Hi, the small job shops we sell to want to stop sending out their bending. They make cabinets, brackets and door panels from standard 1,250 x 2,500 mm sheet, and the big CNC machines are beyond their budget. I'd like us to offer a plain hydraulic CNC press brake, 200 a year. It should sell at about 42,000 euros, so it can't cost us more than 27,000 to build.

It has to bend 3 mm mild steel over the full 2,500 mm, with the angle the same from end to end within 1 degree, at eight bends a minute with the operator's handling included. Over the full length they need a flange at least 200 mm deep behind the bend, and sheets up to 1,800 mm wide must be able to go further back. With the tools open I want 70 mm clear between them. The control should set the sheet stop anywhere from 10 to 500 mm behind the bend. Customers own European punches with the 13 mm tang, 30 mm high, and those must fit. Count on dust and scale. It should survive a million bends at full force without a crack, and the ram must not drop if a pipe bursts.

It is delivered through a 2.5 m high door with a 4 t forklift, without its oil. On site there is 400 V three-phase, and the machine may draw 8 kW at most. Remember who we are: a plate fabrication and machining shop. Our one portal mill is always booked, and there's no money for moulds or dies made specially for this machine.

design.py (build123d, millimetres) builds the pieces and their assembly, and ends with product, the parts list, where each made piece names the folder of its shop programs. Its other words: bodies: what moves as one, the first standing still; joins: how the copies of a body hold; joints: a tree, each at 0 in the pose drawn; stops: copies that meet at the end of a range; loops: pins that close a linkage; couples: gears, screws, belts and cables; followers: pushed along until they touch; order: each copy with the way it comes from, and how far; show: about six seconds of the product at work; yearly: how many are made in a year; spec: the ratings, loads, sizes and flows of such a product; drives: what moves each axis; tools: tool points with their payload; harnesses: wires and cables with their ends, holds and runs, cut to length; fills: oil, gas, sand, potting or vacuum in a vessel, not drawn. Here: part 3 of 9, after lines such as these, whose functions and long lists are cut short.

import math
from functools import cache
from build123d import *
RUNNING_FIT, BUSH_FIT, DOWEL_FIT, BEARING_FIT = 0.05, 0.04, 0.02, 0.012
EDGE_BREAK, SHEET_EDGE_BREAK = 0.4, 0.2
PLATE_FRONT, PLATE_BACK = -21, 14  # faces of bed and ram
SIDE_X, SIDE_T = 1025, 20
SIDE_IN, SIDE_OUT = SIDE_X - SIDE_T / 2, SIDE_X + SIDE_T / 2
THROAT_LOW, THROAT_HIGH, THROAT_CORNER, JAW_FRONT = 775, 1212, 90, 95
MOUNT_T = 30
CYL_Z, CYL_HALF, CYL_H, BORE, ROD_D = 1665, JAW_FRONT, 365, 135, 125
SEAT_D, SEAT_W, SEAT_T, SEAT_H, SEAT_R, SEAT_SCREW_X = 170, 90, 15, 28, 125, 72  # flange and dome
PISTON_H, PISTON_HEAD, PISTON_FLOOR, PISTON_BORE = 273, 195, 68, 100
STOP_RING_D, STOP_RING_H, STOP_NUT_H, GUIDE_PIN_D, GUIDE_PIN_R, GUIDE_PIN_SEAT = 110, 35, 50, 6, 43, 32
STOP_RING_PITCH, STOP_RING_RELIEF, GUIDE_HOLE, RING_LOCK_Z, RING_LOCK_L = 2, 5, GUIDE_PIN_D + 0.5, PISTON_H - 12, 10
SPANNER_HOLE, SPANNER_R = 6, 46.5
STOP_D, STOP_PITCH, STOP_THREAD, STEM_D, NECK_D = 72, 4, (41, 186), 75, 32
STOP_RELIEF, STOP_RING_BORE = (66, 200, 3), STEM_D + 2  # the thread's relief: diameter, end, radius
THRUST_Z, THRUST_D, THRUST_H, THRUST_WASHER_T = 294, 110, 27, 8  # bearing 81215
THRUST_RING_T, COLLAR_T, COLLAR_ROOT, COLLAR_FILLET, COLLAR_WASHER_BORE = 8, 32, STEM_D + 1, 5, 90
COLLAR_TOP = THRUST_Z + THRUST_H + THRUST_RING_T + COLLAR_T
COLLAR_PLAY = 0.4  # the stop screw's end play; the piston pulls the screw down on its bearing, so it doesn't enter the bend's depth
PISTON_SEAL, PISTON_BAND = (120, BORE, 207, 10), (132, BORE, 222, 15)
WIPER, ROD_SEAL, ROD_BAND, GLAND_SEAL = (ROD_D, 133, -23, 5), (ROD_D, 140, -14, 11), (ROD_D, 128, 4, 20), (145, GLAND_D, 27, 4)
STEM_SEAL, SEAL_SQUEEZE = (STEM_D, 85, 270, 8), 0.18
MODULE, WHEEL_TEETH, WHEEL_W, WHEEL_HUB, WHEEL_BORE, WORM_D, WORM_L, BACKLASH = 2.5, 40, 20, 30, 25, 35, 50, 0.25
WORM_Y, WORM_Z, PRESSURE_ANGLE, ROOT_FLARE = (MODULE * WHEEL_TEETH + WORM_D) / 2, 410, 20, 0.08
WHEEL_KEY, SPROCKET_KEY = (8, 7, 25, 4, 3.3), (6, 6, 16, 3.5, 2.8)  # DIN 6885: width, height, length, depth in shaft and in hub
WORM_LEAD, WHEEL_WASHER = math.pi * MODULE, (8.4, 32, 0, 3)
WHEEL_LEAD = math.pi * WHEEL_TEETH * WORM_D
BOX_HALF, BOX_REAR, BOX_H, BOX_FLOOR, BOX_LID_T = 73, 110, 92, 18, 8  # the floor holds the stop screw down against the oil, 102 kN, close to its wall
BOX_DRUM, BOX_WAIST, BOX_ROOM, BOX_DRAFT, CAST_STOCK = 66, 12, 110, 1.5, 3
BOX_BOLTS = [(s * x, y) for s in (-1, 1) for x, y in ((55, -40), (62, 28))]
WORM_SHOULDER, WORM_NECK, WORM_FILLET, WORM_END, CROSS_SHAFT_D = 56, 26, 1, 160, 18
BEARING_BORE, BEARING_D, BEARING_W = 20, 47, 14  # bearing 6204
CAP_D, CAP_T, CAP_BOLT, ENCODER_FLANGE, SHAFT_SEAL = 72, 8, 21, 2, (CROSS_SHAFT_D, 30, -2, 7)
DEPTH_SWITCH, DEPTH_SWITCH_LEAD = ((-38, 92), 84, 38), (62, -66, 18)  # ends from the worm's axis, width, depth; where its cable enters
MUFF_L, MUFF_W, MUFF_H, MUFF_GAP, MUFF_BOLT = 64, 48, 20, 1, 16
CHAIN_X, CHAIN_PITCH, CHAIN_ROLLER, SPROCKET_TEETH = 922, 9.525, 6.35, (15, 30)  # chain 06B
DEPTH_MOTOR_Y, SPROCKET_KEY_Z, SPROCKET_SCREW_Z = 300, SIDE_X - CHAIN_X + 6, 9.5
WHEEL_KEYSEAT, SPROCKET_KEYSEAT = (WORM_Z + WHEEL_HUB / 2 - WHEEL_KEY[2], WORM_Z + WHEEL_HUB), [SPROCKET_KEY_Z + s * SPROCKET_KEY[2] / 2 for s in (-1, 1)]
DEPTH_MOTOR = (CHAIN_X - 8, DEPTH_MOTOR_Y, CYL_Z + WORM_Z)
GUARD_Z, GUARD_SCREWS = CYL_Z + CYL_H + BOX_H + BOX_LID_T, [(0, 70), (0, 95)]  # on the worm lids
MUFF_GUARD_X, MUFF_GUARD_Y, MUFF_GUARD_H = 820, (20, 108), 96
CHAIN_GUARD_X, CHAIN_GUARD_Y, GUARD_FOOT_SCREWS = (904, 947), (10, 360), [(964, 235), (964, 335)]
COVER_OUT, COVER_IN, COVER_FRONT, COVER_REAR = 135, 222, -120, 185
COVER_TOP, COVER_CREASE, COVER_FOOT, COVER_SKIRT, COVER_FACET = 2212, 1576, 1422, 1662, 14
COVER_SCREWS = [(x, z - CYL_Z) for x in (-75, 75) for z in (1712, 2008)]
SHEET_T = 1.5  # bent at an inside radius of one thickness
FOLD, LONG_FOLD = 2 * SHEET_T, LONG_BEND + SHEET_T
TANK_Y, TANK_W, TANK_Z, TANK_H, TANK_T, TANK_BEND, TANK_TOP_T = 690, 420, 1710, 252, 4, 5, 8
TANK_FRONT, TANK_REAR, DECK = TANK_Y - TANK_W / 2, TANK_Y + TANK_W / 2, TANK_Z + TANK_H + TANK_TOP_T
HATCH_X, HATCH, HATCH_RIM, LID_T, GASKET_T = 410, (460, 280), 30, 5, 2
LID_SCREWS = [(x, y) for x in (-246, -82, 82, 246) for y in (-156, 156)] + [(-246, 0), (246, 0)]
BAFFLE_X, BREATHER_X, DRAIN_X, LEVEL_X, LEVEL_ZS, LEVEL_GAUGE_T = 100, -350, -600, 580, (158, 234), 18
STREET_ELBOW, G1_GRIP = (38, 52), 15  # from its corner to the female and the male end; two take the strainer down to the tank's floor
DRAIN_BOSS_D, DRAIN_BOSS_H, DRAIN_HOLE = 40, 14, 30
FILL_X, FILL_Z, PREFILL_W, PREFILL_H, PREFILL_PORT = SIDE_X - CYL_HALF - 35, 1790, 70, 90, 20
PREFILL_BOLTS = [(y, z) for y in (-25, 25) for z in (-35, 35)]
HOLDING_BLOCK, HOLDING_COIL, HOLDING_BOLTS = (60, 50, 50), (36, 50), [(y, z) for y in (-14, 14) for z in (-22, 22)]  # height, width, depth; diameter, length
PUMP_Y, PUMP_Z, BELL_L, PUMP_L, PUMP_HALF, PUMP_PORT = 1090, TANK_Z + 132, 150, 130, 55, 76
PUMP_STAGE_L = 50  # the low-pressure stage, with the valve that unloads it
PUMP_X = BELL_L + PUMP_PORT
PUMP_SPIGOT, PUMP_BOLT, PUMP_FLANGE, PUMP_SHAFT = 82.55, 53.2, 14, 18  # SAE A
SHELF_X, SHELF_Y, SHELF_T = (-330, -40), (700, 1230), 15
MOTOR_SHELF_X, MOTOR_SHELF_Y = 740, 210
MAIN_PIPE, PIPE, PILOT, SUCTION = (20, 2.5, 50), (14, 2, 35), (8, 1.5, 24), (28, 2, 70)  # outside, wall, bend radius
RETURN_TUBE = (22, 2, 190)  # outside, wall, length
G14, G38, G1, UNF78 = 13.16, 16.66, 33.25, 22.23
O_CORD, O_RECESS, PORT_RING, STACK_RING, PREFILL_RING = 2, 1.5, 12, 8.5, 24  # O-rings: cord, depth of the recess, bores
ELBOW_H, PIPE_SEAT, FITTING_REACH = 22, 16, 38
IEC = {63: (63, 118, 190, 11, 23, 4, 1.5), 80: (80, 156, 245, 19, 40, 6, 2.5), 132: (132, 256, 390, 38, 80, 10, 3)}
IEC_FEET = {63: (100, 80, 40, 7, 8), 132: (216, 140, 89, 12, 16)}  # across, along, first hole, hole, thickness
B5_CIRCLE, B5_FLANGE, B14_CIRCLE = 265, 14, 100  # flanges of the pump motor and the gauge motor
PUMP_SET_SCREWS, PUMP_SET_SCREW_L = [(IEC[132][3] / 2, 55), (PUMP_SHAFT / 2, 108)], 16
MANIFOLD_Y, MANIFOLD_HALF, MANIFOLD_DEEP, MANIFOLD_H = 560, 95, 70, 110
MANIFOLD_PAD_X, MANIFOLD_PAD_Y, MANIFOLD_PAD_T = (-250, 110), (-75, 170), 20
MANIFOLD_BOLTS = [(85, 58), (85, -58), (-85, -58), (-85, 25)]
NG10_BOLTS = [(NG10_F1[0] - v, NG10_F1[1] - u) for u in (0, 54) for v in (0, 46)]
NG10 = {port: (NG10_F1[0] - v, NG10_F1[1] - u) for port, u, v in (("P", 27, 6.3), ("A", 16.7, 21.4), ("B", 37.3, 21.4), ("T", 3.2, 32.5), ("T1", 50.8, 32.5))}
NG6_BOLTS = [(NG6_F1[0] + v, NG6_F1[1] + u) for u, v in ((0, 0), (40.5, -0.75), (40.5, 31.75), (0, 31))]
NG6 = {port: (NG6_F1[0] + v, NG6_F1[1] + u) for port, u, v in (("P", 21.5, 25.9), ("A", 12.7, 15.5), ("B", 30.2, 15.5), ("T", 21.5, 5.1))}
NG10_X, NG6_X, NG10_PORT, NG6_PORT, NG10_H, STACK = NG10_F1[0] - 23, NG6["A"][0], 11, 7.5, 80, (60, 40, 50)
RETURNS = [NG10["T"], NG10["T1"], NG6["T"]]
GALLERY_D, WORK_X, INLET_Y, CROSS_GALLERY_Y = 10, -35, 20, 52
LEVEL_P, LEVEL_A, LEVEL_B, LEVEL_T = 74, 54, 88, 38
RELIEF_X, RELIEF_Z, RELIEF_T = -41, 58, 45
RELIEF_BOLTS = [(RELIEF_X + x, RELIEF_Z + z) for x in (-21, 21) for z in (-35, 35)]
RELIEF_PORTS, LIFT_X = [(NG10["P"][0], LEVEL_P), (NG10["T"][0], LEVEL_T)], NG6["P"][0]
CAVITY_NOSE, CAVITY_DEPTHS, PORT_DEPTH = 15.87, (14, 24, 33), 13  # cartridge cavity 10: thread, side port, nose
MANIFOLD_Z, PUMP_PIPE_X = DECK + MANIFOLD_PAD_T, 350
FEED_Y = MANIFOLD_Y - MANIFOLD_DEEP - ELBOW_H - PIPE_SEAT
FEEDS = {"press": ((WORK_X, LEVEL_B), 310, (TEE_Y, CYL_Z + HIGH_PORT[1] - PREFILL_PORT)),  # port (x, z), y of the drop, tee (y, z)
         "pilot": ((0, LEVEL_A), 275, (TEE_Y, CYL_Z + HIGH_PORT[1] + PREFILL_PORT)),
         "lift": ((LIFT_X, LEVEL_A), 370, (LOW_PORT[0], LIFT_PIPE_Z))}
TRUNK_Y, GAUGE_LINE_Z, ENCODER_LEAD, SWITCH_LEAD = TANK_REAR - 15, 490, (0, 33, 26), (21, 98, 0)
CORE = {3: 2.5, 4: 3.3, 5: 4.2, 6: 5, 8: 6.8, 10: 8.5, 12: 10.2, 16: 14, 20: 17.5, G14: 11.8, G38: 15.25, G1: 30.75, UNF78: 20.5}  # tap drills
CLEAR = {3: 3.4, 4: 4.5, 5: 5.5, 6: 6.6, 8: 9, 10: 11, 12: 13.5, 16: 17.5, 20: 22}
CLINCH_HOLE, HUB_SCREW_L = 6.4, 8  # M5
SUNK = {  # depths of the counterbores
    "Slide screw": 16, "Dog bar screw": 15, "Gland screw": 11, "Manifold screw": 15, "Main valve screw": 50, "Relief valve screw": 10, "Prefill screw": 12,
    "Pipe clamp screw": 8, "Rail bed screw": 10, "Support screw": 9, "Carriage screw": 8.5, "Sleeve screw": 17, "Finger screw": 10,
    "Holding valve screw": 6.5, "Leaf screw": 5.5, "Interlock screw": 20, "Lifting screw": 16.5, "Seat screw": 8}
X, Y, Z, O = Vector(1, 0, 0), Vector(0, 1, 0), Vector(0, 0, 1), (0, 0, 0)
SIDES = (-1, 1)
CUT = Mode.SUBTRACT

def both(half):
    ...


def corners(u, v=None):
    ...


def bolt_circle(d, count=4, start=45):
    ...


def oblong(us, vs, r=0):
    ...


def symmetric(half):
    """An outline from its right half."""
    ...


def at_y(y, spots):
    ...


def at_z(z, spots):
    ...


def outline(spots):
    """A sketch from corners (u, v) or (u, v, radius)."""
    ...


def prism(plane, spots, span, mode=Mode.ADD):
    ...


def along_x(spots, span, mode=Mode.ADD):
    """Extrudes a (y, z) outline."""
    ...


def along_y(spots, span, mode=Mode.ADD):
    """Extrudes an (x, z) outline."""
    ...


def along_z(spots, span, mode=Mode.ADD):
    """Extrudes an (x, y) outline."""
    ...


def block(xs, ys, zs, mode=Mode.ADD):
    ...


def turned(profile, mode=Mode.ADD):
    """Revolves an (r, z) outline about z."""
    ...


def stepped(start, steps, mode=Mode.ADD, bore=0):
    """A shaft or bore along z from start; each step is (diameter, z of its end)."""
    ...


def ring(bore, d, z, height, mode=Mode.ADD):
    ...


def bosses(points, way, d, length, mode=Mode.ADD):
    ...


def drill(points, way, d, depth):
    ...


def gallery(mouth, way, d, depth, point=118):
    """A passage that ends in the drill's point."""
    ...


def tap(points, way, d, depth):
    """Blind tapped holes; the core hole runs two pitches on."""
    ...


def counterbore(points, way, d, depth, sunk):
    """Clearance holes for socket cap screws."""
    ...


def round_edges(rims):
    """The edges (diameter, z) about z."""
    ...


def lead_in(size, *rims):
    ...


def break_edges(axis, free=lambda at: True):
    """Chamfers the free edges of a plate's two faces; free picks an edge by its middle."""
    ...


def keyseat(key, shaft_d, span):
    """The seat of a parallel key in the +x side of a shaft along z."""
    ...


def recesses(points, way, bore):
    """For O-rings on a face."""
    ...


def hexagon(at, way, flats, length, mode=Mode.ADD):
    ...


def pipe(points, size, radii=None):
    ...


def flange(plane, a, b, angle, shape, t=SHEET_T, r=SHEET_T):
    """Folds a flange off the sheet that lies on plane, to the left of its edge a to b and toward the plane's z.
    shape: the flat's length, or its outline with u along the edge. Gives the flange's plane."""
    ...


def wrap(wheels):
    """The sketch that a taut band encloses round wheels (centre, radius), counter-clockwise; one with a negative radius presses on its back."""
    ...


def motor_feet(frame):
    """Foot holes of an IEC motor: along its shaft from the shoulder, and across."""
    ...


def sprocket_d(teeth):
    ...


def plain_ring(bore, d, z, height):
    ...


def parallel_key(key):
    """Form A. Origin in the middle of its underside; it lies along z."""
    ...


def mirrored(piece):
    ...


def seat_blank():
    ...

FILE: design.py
def make_rod_seat():
    """Screwed under the piston and down on the ram's solid shoulder: its dome pushes, its flange lifts. Origin on the shoulder."""
    blank = seat_blank()
    with BuildPart() as part:
        add(blank)
        block(both(SEAT_D), both(SEAT_W / 2), (0, SEAT_H + 1), Mode.INTERSECT)
        counterbore([(x, 0, SEAT_T) for x in both(SEAT_SCREW_X)], -Z, 10, SEAT_T, SUNK["Seat screw"])
    return part.part


def make_stop_ring():
    """The piston's inner shoulder, M110x2, which lands on the stop nut."""
    with BuildPart() as part:
        ring(STOP_RING_BORE, STOP_RING_D, 0, STOP_RING_H)
        lead_in(1.5, (STOP_RING_D, 0), (STOP_RING_BORE, STOP_RING_H))
        drill([(x, 0, STOP_RING_H) for x in both(SPANNER_R)], -Z, SPANNER_HOLE, STOP_RING_H)  # they take a pin spanner, and pass the oil
    return part.part


def make_stop_nut():
    with BuildPart() as part:
        ring(STOP_D, PISTON_BORE - 0.2, 0, STOP_NUT_H)
        lead_in(1, *[(PISTON_BORE - 0.2, z) for z in (0, STOP_NUT_H)])
        drill(at_z(0, bolt_circle(2 * GUIDE_PIN_R, 6, 0)), Z, GUIDE_HOLE, STOP_NUT_H)  # one runs on the guide pin, the others pass the oil
    return part.part


def make_stop_screw():
    """M72x4, drawn as it stands in the cylinder; keyed shaft 25 at the top. The relief and the collar's root are rounded against fatigue."""
    collar, seat, top = COLLAR_TOP - COLLAR_T, WORM_Z - WHEEL_HUB / 2, WORM_Z + WHEEL_HUB / 2 - 0.5
    (relief, stem, r), end = STOP_RELIEF, STOP_THREAD[1]
    with BuildPart() as part:
        turned([(0, STOP_THREAD[0]), (STOP_D / 2, STOP_THREAD[0]), (STOP_D / 2, end), (relief / 2, end, r), (relief / 2, stem, r), (STOP_D / 2, stem), (STOP_D / 2, stem + r), (0, stem + r)])
        stepped(stem, [(STEM_D - RUNNING_FIT, THRUST_Z + THRUST_H - THRUST_WASHER_T - 0.5), (STEM_D + BUSH_FIT, THRUST_Z + THRUST_H + 1),
                       (COLLAR_ROOT, collar), (THRUST_D - 2, COLLAR_TOP), (NECK_D - RUNNING_FIT, seat), (WHEEL_BORE, top)])
        fillet(round_edges([(COLLAR_ROOT, collar)]), COLLAR_FILLET)
        lead_in(2.5, (STOP_D, STOP_THREAD[0]))
        lead_in(0.9, (STEM_D, stem), (WHEEL_BORE, top))
        keyseat(WHEEL_KEY, WHEEL_BORE, WHEEL_KEYSEAT)
        tap([(0, 0, top)], -Z, 8, 19)
    return part.part


def make_thrust_ring():
    """Backs the bearing's shaft washer, and clears the collar's fillet."""
    with BuildPart() as part:
        ring(COLLAR_ROOT + 0.2, THRUST_D - 2, 0, THRUST_RING_T)
        lead_in(COLLAR_FILLET, (COLLAR_ROOT + 0.2, THRUST_RING_T))
    return part.part


def make_thrust_race():
    return plain_ring(STEM_D + 2, THRUST_D, 0, THRUST_H - THRUST_WASHER_T)


def make_thrust_shaft_washer():
    return plain_ring(STEM_D, THRUST_D - 1, THRUST_H - THRUST_WASHER_T, THRUST_WASHER_T)


def make_collar_washer():
    return plain_ring(COLLAR_WASHER_BORE, THRUST_D - 0.2, 0, CYL_H - COLLAR_TOP - COLLAR_PLAY)


def seal(bore, d, z, height, inward):
    """A seal at its free size, which stands proud of its groove."""
    proud = SEAL_SQUEEZE * (d - bore)
    return plain_ring(bore - proud if inward else bore, d if inward else d + proud, z, height)


def make_piston_seal():
    return seal(*PISTON_SEAL, inward=False)


def make_piston_band():
    return plain_ring(*PISTON_BAND)


def make_wiper():
    return seal(*WIPER, inward=True)


def make_rod_seal():
    return seal(*ROD_SEAL, inward=True)


def make_rod_band():
    return plain_ring(*ROD_BAND)


def make_gland_seal():
    return seal(*GLAND_SEAL, inward=False)


def make_stem_seal():
    return seal(*STEM_SEAL, inward=True)


# ======== Depth drive

def box_outline(half):
    """Round the wheel and the worm; half: at the worm's ends."""
    return symmetric([(BOX_DRUM, -BOX_DRUM, 24), (BOX_DRUM, BOX_WAIST - 20, 20), (half, BOX_WAIST, 10), (half, BOX_REAR, 6)])


def box_casting():
    """The worm housing as cast, with stock above and below; it parts at its foot."""
    slope = math.tan(math.radians(BOX_DRAFT))
    with BuildPart() as part:
        extrude(Plane.XY.offset(BOX_H + CAST_STOCK) * outline(box_outline(BOX_HALF + CAST_STOCK)), BOX_H + 2 * CAST_STOCK, dir=-Z, taper=-BOX_DRAFT)
        turned([(0, BOX_FLOOR), (BOX_ROOM / 2, BOX_FLOOR, 6), (BOX_ROOM / 2 + BOX_H * slope, BOX_FLOOR + BOX_H), (0, BOX_FLOOR + BOX_H)], CUT)
    return part.part


def make_worm_housing():
    """Origin on the cylinder's top."""
    z = WORM_Z - CYL_H
    with BuildPart() as part:
        add(box_casting())
        block(both(BOX_HALF), both(2 * BOX_REAR), (0, BOX_H), Mode.INTERSECT)
        drill([O], Z, NECK_D, BOX_FLOOR)
        drill([(-BOX_HALF, WORM_Y, z)], X, BEARING_D, 2 * BOX_HALF)  # housing seat 6204
        drill(at_z(0, BOX_BOLTS), Z, CLEAR[12], BOX_H)
        for s in SIDES:
            tap([(s * BOX_HALF, WORM_Y + u, z + v) for u, v in corners(CAP_BOLT)], X * -s, 5, 14)
    return part.part


def make_worm_lid():
    with BuildPart() as part:
        along_z(box_outline(BOX_HALF), (0, BOX_LID_T))
        drill(at_z(0, GUARD_SCREWS), Z, 6, BOX_LID_T)
        drill(at_z(0, BOX_BOLTS), Z, CLEAR[12], BOX_LID_T)
        drill([(0, WORM_Y - WORM_D / 2, 0)], Z, 6, BOX_LID_T)  # grease nipple over the mesh
    return part.part


def worm_blank():
    seat, stub = WORM_SHOULDER + BEARING_W + 1, 1 - BOX_HALF - CAP_T
    with BuildPart() as part:
        stepped(-110, [(10, stub), (CROSS_SHAFT_D, -seat), (BEARING_BORE + BEARING_FIT, -WORM_SHOULDER), (WORM_NECK, -WORM_L / 2),
                       (WORM_D + 2 * MODULE, WORM_L / 2), (WORM_NECK, WORM_SHOULDER), (BEARING_BORE + BEARING_FIT, seat), (CROSS_SHAFT_D, WORM_END)])  # shaft seats 6204
        lead_in(0.8, (10, -110), (CROSS_SHAFT_D, stub), (CROSS_SHAFT_D, WORM_END), *[(BEARING_BORE, z) for z in both(seat)])
        fillet(round_edges([(WORM_NECK, z) for z in both(WORM_L / 2)]), WORM_FILLET)
    return part.part


def make_worm():
    """One start, right-handed. Origin in the middle of the thread; +z points inboard."""
    tip, root, flank = WORM_D / 2 + MODULE, WORM_D / 2 - 1.25 * MODULE, math.tan(math.radians(PRESSURE_ANGLE))
    gap = [(r, s * (WORM_LEAD / 4 + (r - WORM_D / 2) * flank)) for r, s in ((root, -1), (tip + 0.5, -1), (tip + 0.5, 1), (root, 1))]
    turn = Solid.sweep(Plane.XZ * outline(gap), Wire([Edge.make_helix(WORM_LEAD, WORM_LEAD, WORM_D / 2)]), is_frenet=True)
    with BuildPart() as part:
        add(worm_blank())
        keyseat(SPROCKET_KEY, CROSS_SHAFT_D, SPROCKET_KEYSEAT)
        for k in range(-4, 4):
            add(Pos(0, 0, k * WORM_LEAD) * turn, mode=CUT)
    return part.part


def wheel_sketch():
    """Involute teeth, one of them on +x."""
    pitch = MODULE * WHEEL_TEETH / 2
    base, tip, root = pitch * math.cos(math.radians(PRESSURE_ANGLE)), pitch + MODULE, pitch - 1.25 * MODULE

    def spot(r, tooth, side):
        roll = math.acos(min(base / r, 1))
        half = (math.pi * MODULE / 2 - BACKLASH) / (2 * pitch) + math.tan(math.radians(PRESSURE_ANGLE)) - math.radians(PRESSURE_ANGLE) - math.tan(roll) + roll
        angle = 2 * math.pi * tooth / WHEEL_TEETH + side * (half + ROOT_FLARE / r * (r < base))
        return (r * math.cos(angle), r * math.sin(angle))

    edges = []
    for k in range(WHEEL_TEETH):
        edges += [Edge.make_three_point_arc(*[spot(r, k, -1) for r in (root, pitch, tip)]), Edge.make_line(spot(tip, k, -1), spot(tip, k, 1)),
                  Edge.make_three_point_arc(*[spot(r, k, 1) for r in (tip, pitch, root)]), Edge.make_line(spot(root, k, 1), spot(root, k + 1, -1))]
    return Face(Wire(edges))


def wheel_blank(rim=MODULE * (WHEEL_TEETH + 2)):
    with BuildPart() as part:
        stepped(-WHEEL_HUB / 2, [(45, -WHEEL_W / 2), (rim, WHEEL_W / 2), (45, WHEEL_HUB / 2)], bore=WHEEL_BORE)
        lead_in(0.8, (WHEEL_BORE, WHEEL_HUB / 2))
    return part.part


def make_worm_wheel():
    """Helical at the worm's lead angle; keyed hub 25."""
    twist = 360 * WHEEL_W / WHEEL_LEAD
    with BuildPart() as part:
        add(Solid.extrude_linear_with_rotation(Location((0, 0, -WHEEL_W / 2), -twist / 2) * wheel_sketch(), (0, 0, -WHEEL_W / 2), (0, 0, WHEEL_W), twist))
        drill([(0, 0, -WHEEL_HUB / 2)], Z, 2 * WHEEL_BORE, WHEEL_HUB)
        add(wheel_blank(3 * WHEEL_BORE))
        block((0, WHEEL_BORE / 2 + WHEEL_KEY[4]), both(WHEEL_KEY[0] / 2), both(WHEEL_HUB / 2), CUT)
    return part.part


def make_wheel_key():
    return parallel_key(WHEEL_KEY)


def make_sprocket_key():
    return parallel_key(SPROCKET_KEY)


def make_wheel_washer():
    return plain_ring(*WHEEL_WASHER)


def make_worm_bearing_inner():
    return plain_ring(BEARING_BORE, 28.6, 0, BEARING_W)


def make_worm_bearing_outer():
    return plain_ring(29.2, BEARING_D, 0, BEARING_W)


def make_bearing_cap():
    """Its spigot leaves the bearing's outer ring 0.05 of end play."""
    start, (_, seat, z, width) = WORM_SHOULDER + BEARING_W - BOX_HALF + 0.05, SHAFT_SEAL
    with BuildPart() as part:
        stepped(start, [(BEARING_D - RUNNING_FIT, 0), (CAP_D, CAP_T)])
        stepped(start, [(40, z), (seat, z + width), (CROSS_SHAFT_D + 1, CAP_T)], CUT)
        lead_in(0.8, (BEARING_D, start), (seat, z), (CAP_D, CAP_T))
        drill(at_z(0, corners(CAP_BOLT)), Z, CLEAR[5], CAP_T)
    return part.part


def make_shaft_seal():
    """DIN 3760 A; its lip looks toward the bearing."""
    bore, d, z, width = SHAFT_SEAL
    r, rim = bore / 2, d / 2 + 0.1
    with BuildPart() as part:
        turned([(rim, z), (rim, z + width), (r + 0.8, z + width), (r - 0.3, z + 2), (r + 0.6, z + 1), (r + 2, z + 1), (r + 2.4, z + width - 1.5),
                (rim - 1.6, z + width - 1.5), (rim - 1.6, z)])
    return part.part


def make_cross_shaft():
    half = SIDE_X - WORM_END - 1
    with BuildPart() as part:
        stepped(-half, [(CROSS_SHAFT_D, half)])
    return part.part


def make_coupling_half():
    """Two of them clamp a worm to the cross shaft; opened, one stop can be set against the other."""
    with BuildPart() as part:
        block(both(MUFF_L / 2), both(MUFF_W / 2), (MUFF_GAP, MUFF_H))
        drill([(-MUFF_L / 2, 0, 0)], X, CROSS_SHAFT_D, MUFF_L)
        drill([(x, MUFF_BOLT, 0) for x in both(MUFF_BOLT)], Z, CLEAR[6], MUFF_H)
        drill([(x, -MUFF_BOLT, 0) for x in both(MUFF_BOLT)], Z, 6, MUFF_H)
    return part.part


def sprocket(teeth, bore, key):
    """Origin in the middle of the teeth; the hub stands toward +z."""
    d = sprocket_d(teeth)
    with BuildPart() as part:
        stepped(-2.6, [(d + 3, 2.6), (bore + 2 * HUB_SCREW_L, 14)], bore=bore)
        drill(at_z(-2.6, bolt_circle(d, teeth, 0)), Z, CHAIN_ROLLER + 0.2, 5.2)
        drill([(0, 0, SPROCKET_SCREW_Z)], X, 5, d)
        block(both(key[0] / 2), (0, bore / 2 + key[1] + 0.3), (-3, 14), CUT)
    return part.part


def make_motor_sprocket():
    return sprocket(SPROCKET_TEETH[0], IEC[63][3], IEC[63][5:])


def make_worm_sprocket():
    return sprocket(SPROCKET_TEETH[1], CROSS_SHAFT_D, (SPROCKET_KEY[0], SPROCKET_KEY[1] - SPROCKET_KEY[3]))


def make_chain():
    small, large = (sprocket_d(n) / 2 + 1.5 for n in SPROCKET_TEETH)
    with BuildPart() as part:
        for grow, half, mode in ((2.5, 4.5, Mode.ADD), (0, 2.9, CUT), (-5, 4.5, CUT)):
            extrude(wrap([(O, large + grow), ((DEPTH_MOTOR_Y - WORM_Y, 0), small + grow)]), half, both=True, mode=mode)
    return part.part


def make_encoder_case():
    with BuildPart() as part:
        along_z(oblong(both(CAP_BOLT + 5), both(CAP_BOLT + 5), 5), (0, ENCODER_FLANGE))
        stepped(0, [(46, 36)])
        bosses([ENCODER_LEAD], -Y, 12, ENCODER_LEAD[1])
        drill([O], Z, 16.1, 30)
        drill(at_z(0, corners(CAP_BOLT)), Z, CLEAR[5], ENCODER_FLANGE)
    return part.part


def make_encoder_hub():
    return plain_ring(10, 16, 1, 29)


def make_depth_switch_case():
    """Geared cam switch that counts the worm's turns and stops the motor at both ends of the nuts' travel. Origin on the bearing cap."""
    ends, width, depth = DEPTH_SWITCH
    with BuildPart() as part:
        along_z(oblong(ends, both(width / 2), 12), (0, depth))
        chamfer(part.edges().group_by(Axis.Z)[-1], 3)
        hexagon(DEPTH_SWITCH_LEAD, Y, 20, width / 2)
        drill([O], Z, 16.1, 32)
        counterbore(at_z(depth, corners(CAP_BOLT)), -Z, 5, depth, depth - ENCODER_FLANGE)
    return part.part


def make_depth_switch_hub():
    return make_encoder_hub()


def motor_gland(frame):
    """Where the cable leaves a motor's terminal box, and the way."""
    d, length, way = *IEC[frame][1:3], X if frame == 63 else -X
    return way * (0.17 * d + 36) + Vector(0, 0.62 * d + 6, -0.345 * length), way


def motor_case(frame):
    """IEC motor. Origin at the shaft's shoulder; the shaft points to +z, the feet to -y."""
    height, d, length, shaft = IEC[frame][:4]
    fins = [p for a in range(0, 360, 15) for r, da in ((0.43, -3), (0.5, -1.2), (0.5, 1.2), (0.43, 3)) for p in bolt_circle(2 * r * d, 1, a + da)]
    with BuildPart() as part:
        turned([(0, 0), (0.3 * d, 0), (0.42 * d, -0.08 * length), (0.42 * d, -0.7 * length), (d / 2, -0.7 * length), (d / 2, -length, 0.1 * d), (0, -length)])
        along_z(fins, (-0.68 * length, -0.14 * length))
        along_y(oblong(both(0.17 * d + 16), (-0.52 * length, -0.17 * length), 6), (0.3 * d, 0.62 * d + 22))  # terminal box
        for share in (0.25, 0.4, 0.55, 0.7):  # the fan cowl's grille
            ring((share - 0.08) * d, share * d, -length, 4, CUT)
        with PolarLocations(0, 3, angular_range=180):
            with Locations((0, 0, 2 - length)):
                Box(0.75 * d, 4, 4)
        mouth, way = motor_gland(frame)
        hexagon(mouth, -way, 24, 20)
        if frame in IEC_FEET:
            across, along, first, hole, t = IEC_FEET[frame]
            span = (-first - along - 1.6 * hole, -first + 1.6 * hole)
            block(both(across / 2 + 1.7 * hole), (-height, t - height), span)
            block(both(0.3 * across), (-height, -0.3 * d), span)
            drill([(u, -height, w) for w, u in motor_feet(frame)], Y, hole, t)
        if frame == 132:  # B5
            stepped(-B5_FLANGE, [(300, 0), (230, 4)])
            drill(at_z(-B5_FLANGE, bolt_circle(B5_CIRCLE)), Z, 14.5, B5_FLANGE)
            bosses([(0, 0, -0.62 * length)], Y, 26, d / 2 + 6)
            with Locations((0, d / 2 + 22, -0.62 * length)):
                Torus(17.5, 5)  # lifting eye
        if frame == 80:  # B14
            stepped(-16, [(120, 0), (80, 3)])
            drill(at_z(0, bolt_circle(B14_CIRCLE)), -Z, 6, 14)
        drill([(0, 0, 5)], -Z, shaft + 0.1, 5 + length / 2)
    return part.part


def motor_shaft(frame):
    length, d, reach, key, rise = IEC[frame][2:]
    with BuildPart() as part:
        stepped(-length / 2, [(d, reach)])
        block(both(key / 2), (0, d / 2 + rise), (6, reach - 2))
    return part.part


def make_depth_motor_case():
    return motor_case(63)


def make_depth_motor_shaft():
    return motor_shaft(63)


def coupling_guard(end):
    """Origin on the right worm lid, on the cylinder's axis. It reaches to x = end; the ram closes its open front."""
    x0, x1, (front, rear) = MUFF_GUARD_X - SIDE_X + FOLD, end - SIDE_X, MUFF_GUARD_Y
    back, tab, drop, shaft = rear - FOLD, GUARD_SCREWS[0][1] - 10, MUFF_GUARD_H - FOLD - SHEET_T, GUARD_Z - CYL_Z - WORM_Z - SHEET_T
    slot, half = WORM_Y - front + CROSS_SHAFT_D / 2 + 3, CROSS_SHAFT_D / 2 + 3
    with BuildPart() as part:
        along_z([(x0, front), (x1, front, 3), (x1, tab, 3), (12, tab, 5), (12, back - 2, 5), (x1, back - 2), (x1, back), (x0, back)], (0, SHEET_T))
        wall = flange(Plane.XY, (x0, back), (x1, back), -90, drop)
        flange(wall, (0, drop), (x1 - x0, drop), -90, back - front)
        flange(Plane.XY, (x0, front), (x0, back), -90, [(0, 0), (back - front, 0), (back - front, drop), (0, drop, 3), (0, shaft + half, 3), (slot, shaft + half, half),
                                                        (slot, shaft - half, half), (0, shaft - half, 3)])
        drill(at_z(0, GUARD_SCREWS), Z, CLEAR[6], SHEET_T)
    return part.part


def make_right_coupling_guard():
    return coupling_guard(CHAIN_GUARD_X[0] - 1)


def make_left_coupling_guard():
    return mirrored(coupling_guard(SIDE_X - BOX_HALF - 2))

def make_chain_guard():
    """Origin on the motor shelf, under the shaft's shoulder. Two notches drop over the worm and the motor."""
    side = Plane((CHAIN_GUARD_X[0] - DEPTH_MOTOR[0], -DEPTH_MOTOR_Y, 0), x_dir=Y, z_dir=X)
    axis, wide = IEC[63][0], CHAIN_GUARD_X[1] - CHAIN_GUARD_X[0] - FOLD
    front, rear, top = CHAIN_GUARD_Y[0] + FOLD, CHAIN_GUARD_Y[1] - FOLD, GUARD_Z - DEPTH_MOTOR[2] + axis - FOLD
    notches = [spot for y, r in ((WORM_Y, 12), (DEPTH_MOTOR_Y, 48)) for spot in ((y - r, 2), (y - r, axis + r, r), (y + r, axis + r, r), (y + r, 2))]
    with BuildPart() as part:
        prism(side, [(front + 2, 21), (front + 2, 2), *notches, (rear, 2), (rear, top), (front, top), (front, 21)], (0, SHEET_T))
        for a, b in (((front, 21), (front, top)), ((front, top), (rear, top)), ((rear, top), (rear, 2))):
            flange(side, a, b, 90, wide)
    return part.part


def make_guard_foot():
    """Closes the chain guard's outer side behind the cylinder. Origin as for the guard."""
    side = Plane((CHAIN_GUARD_X[1] - DEPTH_MOTOR[0], -DEPTH_MOTOR_Y, 0), x_dir=Y, z_dir=X)
    front, rear, top = JAW_FRONT + MOUNT_T + 2, CHAIN_GUARD_Y[1], GUARD_Z - DEPTH_MOTOR[2] + IEC[63][0]
    with BuildPart() as part:
        prism(side, [(front, FOLD), (rear, FOLD), (rear, top, FOLD), (BOX_REAR, top), (BOX_REAR, 21, 3), (front, 21, 3)], (0, SHEET_T))
        flange(side, (rear, FOLD), (front, FOLD), 90, 25)
        drill([(x - DEPTH_MOTOR[0], y - DEPTH_MOTOR_Y, 0) for x, y in GUARD_FOOT_SCREWS], Z, CLEAR[6], SHEET_T)
    return part.part


# ======== Cylinder covers

def make_right_cover():
    """Origin on the cylinder's axis, at its lower face."""
    front = Plane((0, COVER_FRONT, -CYL_Z), x_dir=-X, z_dir=Y)
    outer, inner, top = FOLD - COVER_OUT, COVER_IN - FOLD, COVER_TOP - FOLD
    high, wide, drop, skirt = top - COVER_CREASE, inner - outer, COVER_CREASE - COVER_FOOT, COVER_SKIRT - COVER_CREASE
    shallow, deep = PLATE_FRONT - 8 - COVER_FRONT - FOLD, COVER_REAR - COVER_FRONT - 2 * FOLD
    setback, roof = drop * math.tan(math.radians(COVER_FACET)), COVER_OUT + CYL_HALF
    with BuildPart() as part:
        prism(front, oblong((outer, inner), (COVER_CREASE, top)), (0, SHEET_T))
        cheek = flange(front, (outer, COVER_CREASE), (outer, top), 90,
                       [(0, 0), (high + 1.2, 0), (high + 1.2, deep), (skirt, deep), (skirt, shallow - 15), (-drop, shallow - 15), (-drop, setback - 1)])
        flange(cheek, (skirt, deep), (high, deep), 90, 12)
        flange(front, (inner, top), (inner, COVER_CREASE), 90, [(-1.2, 0), (high, 0), (high + drop, setback - 1), (high + drop, shallow), (-1.2, shallow)])
        flange(front, (outer, top), (inner, top), 90, [(-FOLD, 0), (wide + FOLD, 0), (wide + FOLD, shallow), (roof, shallow), (roof, deep), (-FOLD, deep)])
        flange(front, (inner, COVER_CREASE), (outer, COVER_CREASE), COVER_FACET, oblong((-FOLD, wide + FOLD), (0, math.hypot(drop, setback))))
        drill(at_y(COVER_FRONT, COVER_SCREWS), Y, CLEAR[8], SHEET_T)
    return part.part


def make_left_cover():
    return mirrored(make_right_cover())


def make_cover_spacer():
    return plain_ring(CLEAR[8], 18, 0, -COVER_FRONT - CYL_HALF - SHEET_T)


# ======== Tank and power unit

def make_tank_trough():
    """The side plates close its ends. Origin in the middle of its underside."""
    flat, rise = TANK_W / 2 - TANK_T - TANK_BEND, TANK_H - TANK_T - TANK_BEND
    with BuildPart() as part:
        block(both(SIDE_IN), both(flat), (0, TANK_T))
        for s in SIDES:
            flange(Plane.XY, (-s * SIDE_IN, s * flat), (s * SIDE_IN, s * flat), 90, rise, TANK_T, TANK_BEND)
        drill([(x, -TANK_W / 2, FILL_Z - TANK_Z) for x in both(FILL_X)], Y, 34, TANK_T)
        drill([(PUMP_X, TANK_W / 2, PUMP_Z - TANK_Z)], -Y, 34, TANK_T)
        drill([(LEVEL_X, TANK_W / 2, z) for z in LEVEL_ZS], -Y, 10.5, TANK_T)
        drill([(DRAIN_X, 0, 0)], Z, DRAIN_HOLE, TANK_T)
    return part.part


def make_tank_top():
    with BuildPart() as part:
        block(both(SIDE_IN), both(TANK_W / 2 + 10), (-TANK_TOP_T, 0))
        along_z(oblong((HATCH_X - HATCH[0] / 2, HATCH_X + HATCH[0] / 2), both(HATCH[1] / 2), 25), (-TANK_TOP_T, 0), CUT)
        break_edges(Axis.Z, lambda at: abs(at.X) < SIDE_IN - EDGE_BREAK)
        drill([(HATCH_X + x, y, 0) for x, y in LID_SCREWS], -Z, 8, TANK_TOP_T)
        drill([(BREATHER_X, 0, 0)], -Z, G1, TANK_TOP_T)
        drill([(x, MANIFOLD_Y - TANK_Y + y, 0) for x, y in RETURNS], -Z, 16, TANK_TOP_T)
    return part.part


def make_baffle():
    with BuildPart() as part:
        along_x(symmetric([(TANK_W / 2 - 50, 0), (TANK_W / 2 - TANK_T, 46), (TANK_W / 2 - TANK_T, 170)]), both(TANK_T / 2))
    return part.part


def make_return_tube():
    return plain_ring(RETURN_TUBE[0] - 2 * RETURN_TUBE[1], RETURN_TUBE[0], -RETURN_TUBE[2], RETURN_TUBE[2])


def make_drain_boss():
    """G3/8 port. Origin on the tank's underside."""
    with BuildPart() as part:
        stepped(-TANK_T, [(DRAIN_HOLE - 0.5, 0), (DRAIN_BOSS_D, DRAIN_BOSS_H)], bore=G38)
        lead_in(1, (DRAIN_BOSS_D, DRAIN_BOSS_H))
    return part.part


def make_manifold_pad():
    with BuildPart() as part:
        along_z(oblong(MANIFOLD_PAD_X, MANIFOLD_PAD_Y, 10), (0, MANIFOLD_PAD_T))
        break_edges(Axis.Z, lambda at: at.Z > EDGE_BREAK)
        drill(at_z(0, MANIFOLD_BOLTS), Z, 8, MANIFOLD_PAD_T)
        drill(at_z(0, RETURNS), Z, NG10_PORT, MANIFOLD_PAD_T)
        recesses(at_z(MANIFOLD_PAD_T, RETURNS), -Z, PORT_RING)
    return part.part


def hatch_plate(t, open_middle):
    with BuildPart() as part:
        along_z(oblong(both(HATCH[0] / 2 + HATCH_RIM), both(HATCH[1] / 2 + HATCH_RIM), 14), (0, t))
        drill(at_z(0, LID_SCREWS), Z, CLEAR[8], t)
        if open_middle:
            along_z(oblong(both(HATCH[0] / 2), both(HATCH[1] / 2), 25), (0, t), CUT)
    return part.part


def make_tank_lid():
    with BuildPart() as part:
        add(hatch_plate(LID_T, False))
        chamfer(part.faces().sort_by(Axis.Z).last.outer_wire().edges(), EDGE_BREAK)
    return part.part


def make_lid_gasket():
    return hatch_plate(GASKET_T, True)


def make_pump_shelf():
    with BuildPart() as part:
        along_z(oblong(SHELF_X, [y - PUMP_Y for y in SHELF_Y], 10), (-SHELF_T, 0))
        drill(at_z(0, motor_feet(132)), -Z, 10, SHELF_T)
    return part.part


def make_shelf_rib():
    with BuildPart() as part:
        along_x([(SHELF_Y[0] - PUMP_Y + 15, 0), (SHELF_Y[0] - PUMP_Y + 15, -15), (TANK_REAR - PUMP_Y, -80),
                 (SHELF_Y[1] - PUMP_Y - 15, -15), (SHELF_Y[1] - PUMP_Y - 15, 0)], both(4))
    return part.part


def make_motor_shelf():
    """Carries the depth motor in slots, which tension the chain. Origin under the shaft's shoulder."""
    with BuildPart() as part:
        block((MOTOR_SHELF_X - DEPTH_MOTOR[0], SIDE_IN - DEPTH_MOTOR[0]), (MOTOR_SHELF_Y - DEPTH_MOTOR_Y, DEPTH_MOTOR_Y - MOTOR_SHELF_Y), (-SHELF_T, 0))
        break_edges(Axis.Z, lambda at: at.X < SIDE_IN - DEPTH_MOTOR[0] - EDGE_BREAK)
        for x, y in motor_feet(63):
            along_z(oblong((x - 3.5, x + 3.5), (y - 12, y + 12), 3.5), (-SHELF_T, 0), CUT)
        drill([(x - DEPTH_MOTOR[0], y - DEPTH_MOTOR_Y, 0) for x, y in GUARD_FOOT_SCREWS], -Z, 6, SHELF_T)
    return part.part


def tank_union(inside):
    """Origin on the tank's wall."""
    with BuildPart() as part:
        stepped(-inside, [(G1, 0), (42, 18)])
        hexagon((0, 0, 18), Z, 41, 22)
        stepped(-inside, [(SUCTION[0] - 2 * SUCTION[1], PIPE_SEAT), (SUCTION[0], 40)], CUT)
    return part.part


def make_fill_union():
    return tank_union(TANK_T)


def make_tank_union():
    return tank_union(22)


def make_strainer():
    with BuildPart() as part:
        hexagon(O, Z, 46, 14)
        stepped(14, [(68, 20), (64, 124), (68, 130)])
        stepped(0, [(G1, 16), (60, 126)], CUT)
    return part.part


def make_suction_elbow():
    """Origin in its female end."""
    female, male = STREET_ELBOW
    with BuildPart() as part:
        pipe([(0, 0, 16), (0, 0, female), (male, 0, female)], (G1, 4, 18))
        ring(G1, 42, 0, 16)
        ring(G1 - 6, 42, 16, 3)
    return part.part


def make_breather():
    with BuildPart() as part:
        turned([(0, -14), (G1 / 2, -14), (G1 / 2, 0), (24, 0), (24, 22), (38, 22), (38, 62, 10), (0, 62)])
        drill([(0, 0, -14)], Z, 24, 60)
        drill([(-24, 0, 17)], X, 6, 48)
    return part.part


def make_drain_plug():
    with BuildPart() as part:
        stepped(-12, [(G38, 0), (23, 3)])
        hexagon((0, 0, 3), Z, 17, 7)
    return part.part


def make_level_gauge():
    span = LEVEL_ZS[1] - LEVEL_ZS[0]
    with BuildPart() as part:
        along_y(oblong(both(17), (-17, span + 17), 8), (0, LEVEL_GAUGE_T))
        along_y(oblong(both(8), (16, span - 16), 4), (LEVEL_GAUGE_T - 3, LEVEL_GAUGE_T), CUT)
        drill([O, (0, 0, span)], Y, 10.5, LEVEL_GAUGE_T)
        drill([(0, LEVEL_GAUGE_T / 2, 0)], Z, 6, span)
        for y, way in ((0, Y), (LEVEL_GAUGE_T, -Y)):
            recesses([(0, y, 0), (0, y, span)], way, PORT_RING)
    return part.part


def make_level_gauge_bolt():
    """Hollow, so that the oil reaches the glass; its collar closes on an O-ring."""
    with BuildPart() as part:
        stepped(-35, [(10, 0), (22, 2)])
        hexagon((0, 0, 2), Z, 17, 6)
        drill([(0, 0, -35)], Z, 4, 29)
        drill([(0, 0, -LEVEL_GAUGE_T / 2)], X, 3, 5)
    return part.part


def make_pump_motor_case():
    return motor_case(132)


def make_pump_motor_shaft():
    return motor_shaft(132)


def make_bell_housing():
    """IEC 132 B5 bell to SAE A mount."""
    with BuildPart() as part:
        turned([(115, 0), (150, 0), (150, 20), (112, 20), (72, BELL_L - 20), (72, BELL_L), (PUMP_SPIGOT / 2, BELL_L), (PUMP_SPIGOT / 2, BELL_L - 22), (65, BELL_L - 22),
                (108, 5), (115, 5)])
        drill(at_z(0, bolt_circle(B5_CIRCLE)), Z, 12, 22)
        drill([(x, 0, BELL_L) for x in both(PUMP_BOLT)], -Z, 10, 22)
    return part.part


def make_pump_coupling():
    d, reach, key, rise = IEC[132][3:]
    with BuildPart() as part:
        stepped(35, [(80, 80), (74, 92), (80, 124)])
        stepped(35, [(d, reach), (PUMP_SHAFT, 124)], CUT)
        block(both(key / 2), (0, d / 2 + rise + 0.3), (35, reach), CUT)
        block(both(3), (0, PUMP_SHAFT / 2 + 2.8), (92, 124), CUT)
        drill([(0, 0, z) for _, z in PUMP_SET_SCREWS], X, 8, 40)
    return part.part


def make_pump_case():
    """Origin on its flange; the pressure port looks to +y, the suction port to -x."""
    with BuildPart() as part:
        stepped(-6, [(PUMP_SPIGOT, 0)])
        along_z(oblong(both(68), both(48), 30), (0, PUMP_FLANGE))
        stepped(PUMP_FLANGE, [(84, 50)])
        along_z(oblong(both(42), both(PUMP_HALF), 20), (50, PUMP_L))
        along_z(oblong(both(40), both(PUMP_HALF - 2), 18), (PUMP_L, PUMP_L + PUMP_STAGE_L))
        hexagon((40, 0, PUMP_L + PUMP_STAGE_L / 2), X, 24, 28)
        hexagon((0, 0, PUMP_PORT), -X, 41, PUMP_HALF + 22)
        drill([(x, 0, 0) for x in both(PUMP_BOLT)], Z, CLEAR[10], PUMP_FLANGE)
        drill([(0, 0, -6)], Z, PUMP_SHAFT + 0.1, 56)
        drill([(0, PUMP_HALF, PUMP_PORT)], -Y, G38, 14)
        drill([(0, PUMP_HALF, PUMP_PORT)], -Y, GALLERY_D, PUMP_HALF)
        drill([(6, 0, PUMP_PORT)], -X, SUCTION[0] - 2 * SUCTION[1], PUMP_HALF + 6)
        drill([(-PUMP_HALF, 0, PUMP_PORT)], -X, SUCTION[0], 22)
    return part.part


def make_pump_shaft():
    with BuildPart() as part:
        stepped(-56, [(PUMP_SHAFT, 50)])
        block(both(3), (0, PUMP_SHAFT / 2 + 2.5), (-54, -28))
    return part.part


def manifold_galleries():
    """Mouth, way, diameter, depth. P feeds gauge, relief and directional valve; B goes to the upper chambers; A pilots the prefill valves and,
    through the counterbalance cartridge, reaches the lower chambers, which the approach valve drains"""
    front, rear, top = -MANIFOLD_DEEP, MANIFOLD_DEEP, MANIFOLD_H
    return [*[((*NG10[port], top), -Z, NG10_PORT, top - level + 6) for port, level in (("P", LEVEL_P), ("A", LEVEL_A), ("B", LEVEL_B), ("T", 0), ("T1", 0))],
            *[((*NG6[port], top), -Z, NG6_PORT, depth) for port, depth in (("P", top - LEVEL_A), ("A", 10), ("B", 10), ("T", top - LEVEL_P + 2))],
            ((*NG6["T"], 0), Z, NG10_PORT, LEVEL_P),
            ((MANIFOLD_HALF, INLET_Y, LEVEL_P), -X, NG10_PORT, MANIFOLD_HALF - NG10["P"][0] + 6),
            ((-MANIFOLD_HALF, CROSS_GALLERY_Y, LEVEL_P), X, 8, MANIFOLD_HALF + NG10["P"][0]),
            ((-MANIFOLD_HALF, CROSS_GALLERY_Y, LEVEL_A), X, CORE[G14], MANIFOLD_HALF + LIFT_X),
            *[((NG10[port][0], rear, z), -Y, GALLERY_D, rear - NG10[port][1]) for port, z in (("P", LEVEL_P), ("T", LEVEL_T))],
            *[((x, front, z), Y, GALLERY_D, end - front)
              for x, z, end in ((WORK_X, LEVEL_B, NG10["B"][1] + 4), (WORK_X, LEVEL_A, CROSS_GALLERY_Y), (0, LEVEL_A, CROSS_GALLERY_Y), (LIFT_X, LEVEL_A, CROSS_GALLERY_Y))]]


def manifold_body():
    """With its ports and threads, before the galleries are drilled."""
    front, rear, top, (thread, side, nose) = -MANIFOLD_DEEP, MANIFOLD_DEEP, MANIFOLD_H, CAVITY_DEPTHS
    with BuildPart() as part:
        block(both(MANIFOLD_HALF), both(MANIFOLD_DEEP), (0, top))
        tap(at_y(front, [port for port, *_ in FEEDS.values()]), Y, G38, PORT_DEPTH)  # G3/8 ports
        tap([(MANIFOLD_HALF, INLET_Y, LEVEL_P)], -X, G38, PORT_DEPTH)
        tap([(WORK_X, front, LEVEL_A)], Y, G14, PORT_DEPTH)  # G1/4 ports
        tap([(-MANIFOLD_HALF, CROSS_GALLERY_Y, z) for z in (LEVEL_P, LEVEL_A)], X, G14, PORT_DEPTH)
        for d, depth in ((CAVITY_NOSE, nose), (CORE[UNF78], side), (UNF78, thread)):
            drill([(LIFT_X, rear, LEVEL_A)], -Y, d, depth)
        counterbore(at_z(top, MANIFOLD_BOLTS), -Z, 8, top, SUNK["Manifold screw"])
        tap(at_z(top, NG10_BOLTS), -Z, 6, 13)
        tap(at_z(top, NG6_BOLTS), -Z, 5, 12)
        tap(at_y(rear, RELIEF_BOLTS), -Y, 8, 12.5)
    return part.part


def make_manifold():
    with BuildPart() as part:
        add(manifold_body())
        for passage in manifold_galleries():
            gallery(*passage)
    return part.part


def make_port_plug():
    with BuildPart() as part:
        stepped(-10, [(G14, 0)])
        hexagon(O, -Z, 7, 5, CUT)
    return part.part


def solenoid(at, way, d, length, plug):
    """A valve's coil, with its fluted nut and its plug."""
    at = Vector(at)
    bosses([at], way, d, length)
    bosses([at], way, 0.75 * d, length + 16)
    drill([Plane(at + way * length, z_dir=way).from_local_coords(spot) for spot in bolt_circle(0.8 * d, 10)], way, 0.14 * d, 16)
    bosses([at], way, 0.42 * d, length + 18)
    prism(Plane(at + way * 22, x_dir=way, z_dir=plug), oblong(both(14), both(14), 3), (0, d / 2 + 28))


def make_main_valve():
    """Drawn as it stands on the manifold's top."""
    with BuildPart() as part:
        along_y(oblong((NG10_X - 35, NG10_X + 35), (0, NG10_H), 3), both(48))
        for s in SIDES:
            solenoid((NG10_X, 48 * s, 42), Y * s, 62, 78, Z)
        counterbore(at_z(NG10_H, NG10_BOLTS), -Z, 6, NG10_H, SUNK["Main valve screw"])
        drill(at_z(0, NG10.values()), Z, NG10_PORT, 30)
        recesses(at_z(0, NG10.values()), Z, PORT_RING)
    return part.part


def sandwich(half, reach, height):
    block((NG6_X - half, NG6_X + half), both(reach), (0, height))
    drill(at_z(0, NG6_BOLTS), Z, CLEAR[5], height)
    drill(at_z(0, NG6.values()), Z, NG6_PORT, height)
    recesses(at_z(0, NG6.values()), Z, STACK_RING)


def make_overload_valve():
    """Keeps the pistons from raising the pressure in the lower chambers."""
    with BuildPart() as part:
        sandwich(23, 45, STACK[0])
        for s in SIDES:
            block(sorted((NG6_X + s * 23, NG6_X + s * 30)), both(45), (0, 25))
        hexagon((NG6_X + 12, 45, 38), Y, 13, 4)
    return part.part


def make_throttle_valve():
    with BuildPart() as part:
        sandwich(23, 42, STACK[1])
        hexagon((NG6_X, 42, STACK[1] / 2), Y, 27, 16)
        bosses([(NG6_X, 58, STACK[1] / 2)], Y, 36, 24)
        drill([(NG6_X, 82, STACK[1] / 2)], -Y, 26, 2)  # the knob's dished face and its screw
        bosses([(NG6_X, 80, STACK[1] / 2)], Y, 12, 2)
    return part.part


def make_approach_valve():
    with BuildPart() as part:
        block((NG6_X - 23, NG6_X + 23), both(34), (0, STACK[2]))
        solenoid((NG6_X, 34, STACK[2] / 2), Y, 44, 54, -X)
        drill(at_z(0, NG6_BOLTS), Z, CLEAR[5], STACK[2])
        drill(at_z(0, NG6.values()), Z, NG6_PORT, 20)
        recesses(at_z(0, NG6.values()), Z, STACK_RING)
    return part.part


def make_relief_valve():
    """Drawn as it lies on the manifold's rear face."""
    with BuildPart() as part:
        block((RELIEF_X - 45, RELIEF_X + 60), (0, RELIEF_T), (5, MANIFOLD_H - 5))
        hexagon((RELIEF_X, RELIEF_T, RELIEF_Z), Y, 30, 20)
        bosses([(RELIEF_X, RELIEF_T + 20, RELIEF_Z)], Y, 42, 20)
        along_y([(RELIEF_X + x, RELIEF_Z + z, r) for x, z, r in symmetric([(12, 0, 0), (8, 56, 6)])], (RELIEF_T + 20, RELIEF_T + 34))  # locking lever
        bosses([(RELIEF_X, RELIEF_T + 40, RELIEF_Z)], Y, 22, 5)
        bosses([(RELIEF_X, RELIEF_T + 34, RELIEF_Z + 46)], Y, 14, 8)  # the lever's button
        counterbore(at_y(RELIEF_T, RELIEF_BOLTS), -Y, 8, RELIEF_T, SUNK["Relief valve screw"])
        drill(at_y(0, RELIEF_PORTS), Y, GALLERY_D, 30)
        recesses(at_y(0, RELIEF_PORTS), Y, PORT_RING)
    return part.part


def make_counterbalance_valve():
    with BuildPart() as part:
        stepped(-32, [(15.8, -12), (UNF78, 0)])
        hexagon(O, Z, 27, 22)
        hexagon((0, 0, 22), Z, 22, 20)
        hexagon((0, 0, 42), Z, 17, 8)
        stepped(50, [(10, 64)])
    return part.part


def make_pressure_gauge():
    with BuildPart() as part:
        stepped(-12, [(G14, 0), (12, 78), (63, 104), (68, 110)])
        hexagon(O, Z, 19, 12)
        drill([(0, 0, 110)], -Z, 58, 2)
        along_z([(-6, -2), (24, 0), (-6, 2)], (108, 109))  # needle
        with Locations((0, 0, 108)):
            with PolarLocations(25, 9, angular_range=270, endpoint=True):
                Box(5, 0.8, 0.6, mode=CUT)
    return part.part


def pipe_socket(at, way, size):
    """A cutting-ring end with its nut, from a fitting's middle outward."""
    at = Vector(at)
    bosses([at], way, size[0] + 5, FITTING_REACH - 16)
    hexagon(at + way * (FITTING_REACH - 16), way, size[0] + 10, 16)
    drill([at + way * PIPE_SEAT], way, size[0], FITTING_REACH)
    drill([at], way, size[0] - 2 * size[1], PIPE_SEAT)


def stud_fitting(size, way):
    """G3/8 male. Origin on the port's face."""
    half = max(10, size[0] / 2 + 3)
    with BuildPart() as part:
        stepped(-12, [(G38, 0), (22, 2)])
        hexagon((0, 0, 2), Z, 22, 7)
        block(both(half), both(half), (9, ELBOW_H + 11))
        pipe_socket((0, 0, ELBOW_H), way, size)
        drill([(0, 0, -12)], Z, min(size[0] - 2 * size[1], GALLERY_D) + 0.5, ELBOW_H + 18)
    return part.part


def tee(size):
    with BuildPart() as part:
        block(both(11), both(11), both(11))
        for way in (X, -X, Y):
            pipe_socket(O, way, size)
        block(both(6), both(6), both(6), CUT)
    return part.part


def make_elbow():
    return stud_fitting(PIPE, X)


def make_pump_elbow():
    return stud_fitting(MAIN_PIPE, X)


def make_check_union():
    return stud_fitting(MAIN_PIPE, Z)


def make_pilot_elbow():
    return stud_fitting(PILOT, X)


def make_union():
    return stud_fitting(PIPE, Z)


def make_pilot_union():
    return stud_fitting(PILOT, Z)


def make_tee():
    return tee(PIPE)


def make_pilot_tee():
    return tee(PILOT)


def make_prefill_valve():
    """Origin on the cylinder's upper port; +z points inboard, the tank port to +y."""
    half = PREFILL_W / 2
    with BuildPart() as part:
        block(both(PREFILL_H / 2), both(half), (0, PREFILL_W))
        hexagon((0, half, half), Y, 41, 22)
        drill([(0, half, half)], Y, SUCTION[0], 22)
        drill([(0, 0, half)], Y, 21, half)
        drill([O], Z, 22, half + 12)
        recesses([O], Z, PREFILL_RING)
        drill([(x, 0, PREFILL_W) for x in both(PREFILL_PORT)], -Z, G38, 14)
        counterbore([(z, y, PREFILL_W) for y, z in PREFILL_BOLTS], -Z, 8, PREFILL_W, SUNK["Prefill screw"])
    return part.part


def make_holding_valve():
    """Shuts the lower chamber unless its coil is fed, and when a pipe bursts; oil passes freely into the cylinder. Origin on the lower port; +z points inboard."""
    h, w, deep = HOLDING_BLOCK
    with BuildPart() as part:
        block(both(h / 2), both(w / 2), (0, deep))
        solenoid((0, w / 2, deep / 2), Y, *HOLDING_COIL, Z)
        hexagon((h / 2, 0, deep / 2), X, 19, 10)  # the sealed cap of its relief valve
        drill([O], Z, GALLERY_D, deep)
        recesses([O], Z, PORT_RING)
        drill([(0, 0, deep)], -Z, G38, 14)
        counterbore([(z, y, deep) for y, z in HOLDING_BOLTS], -Z, 6, deep, SUNK["Holding valve screw"])
    return part.part


def feed_run(line):
    """From the manifold's front down to a tee."""
    (x, z), drop_y, (tee_y, tee_z) = FEEDS[line]
    return [(x, FEED_Y, MANIFOLD_Z + z), (x, drop_y, MANIFOLD_Z + z), (0, drop_y, tee_z), (0, tee_y + PIPE_SEAT, tee_z)]
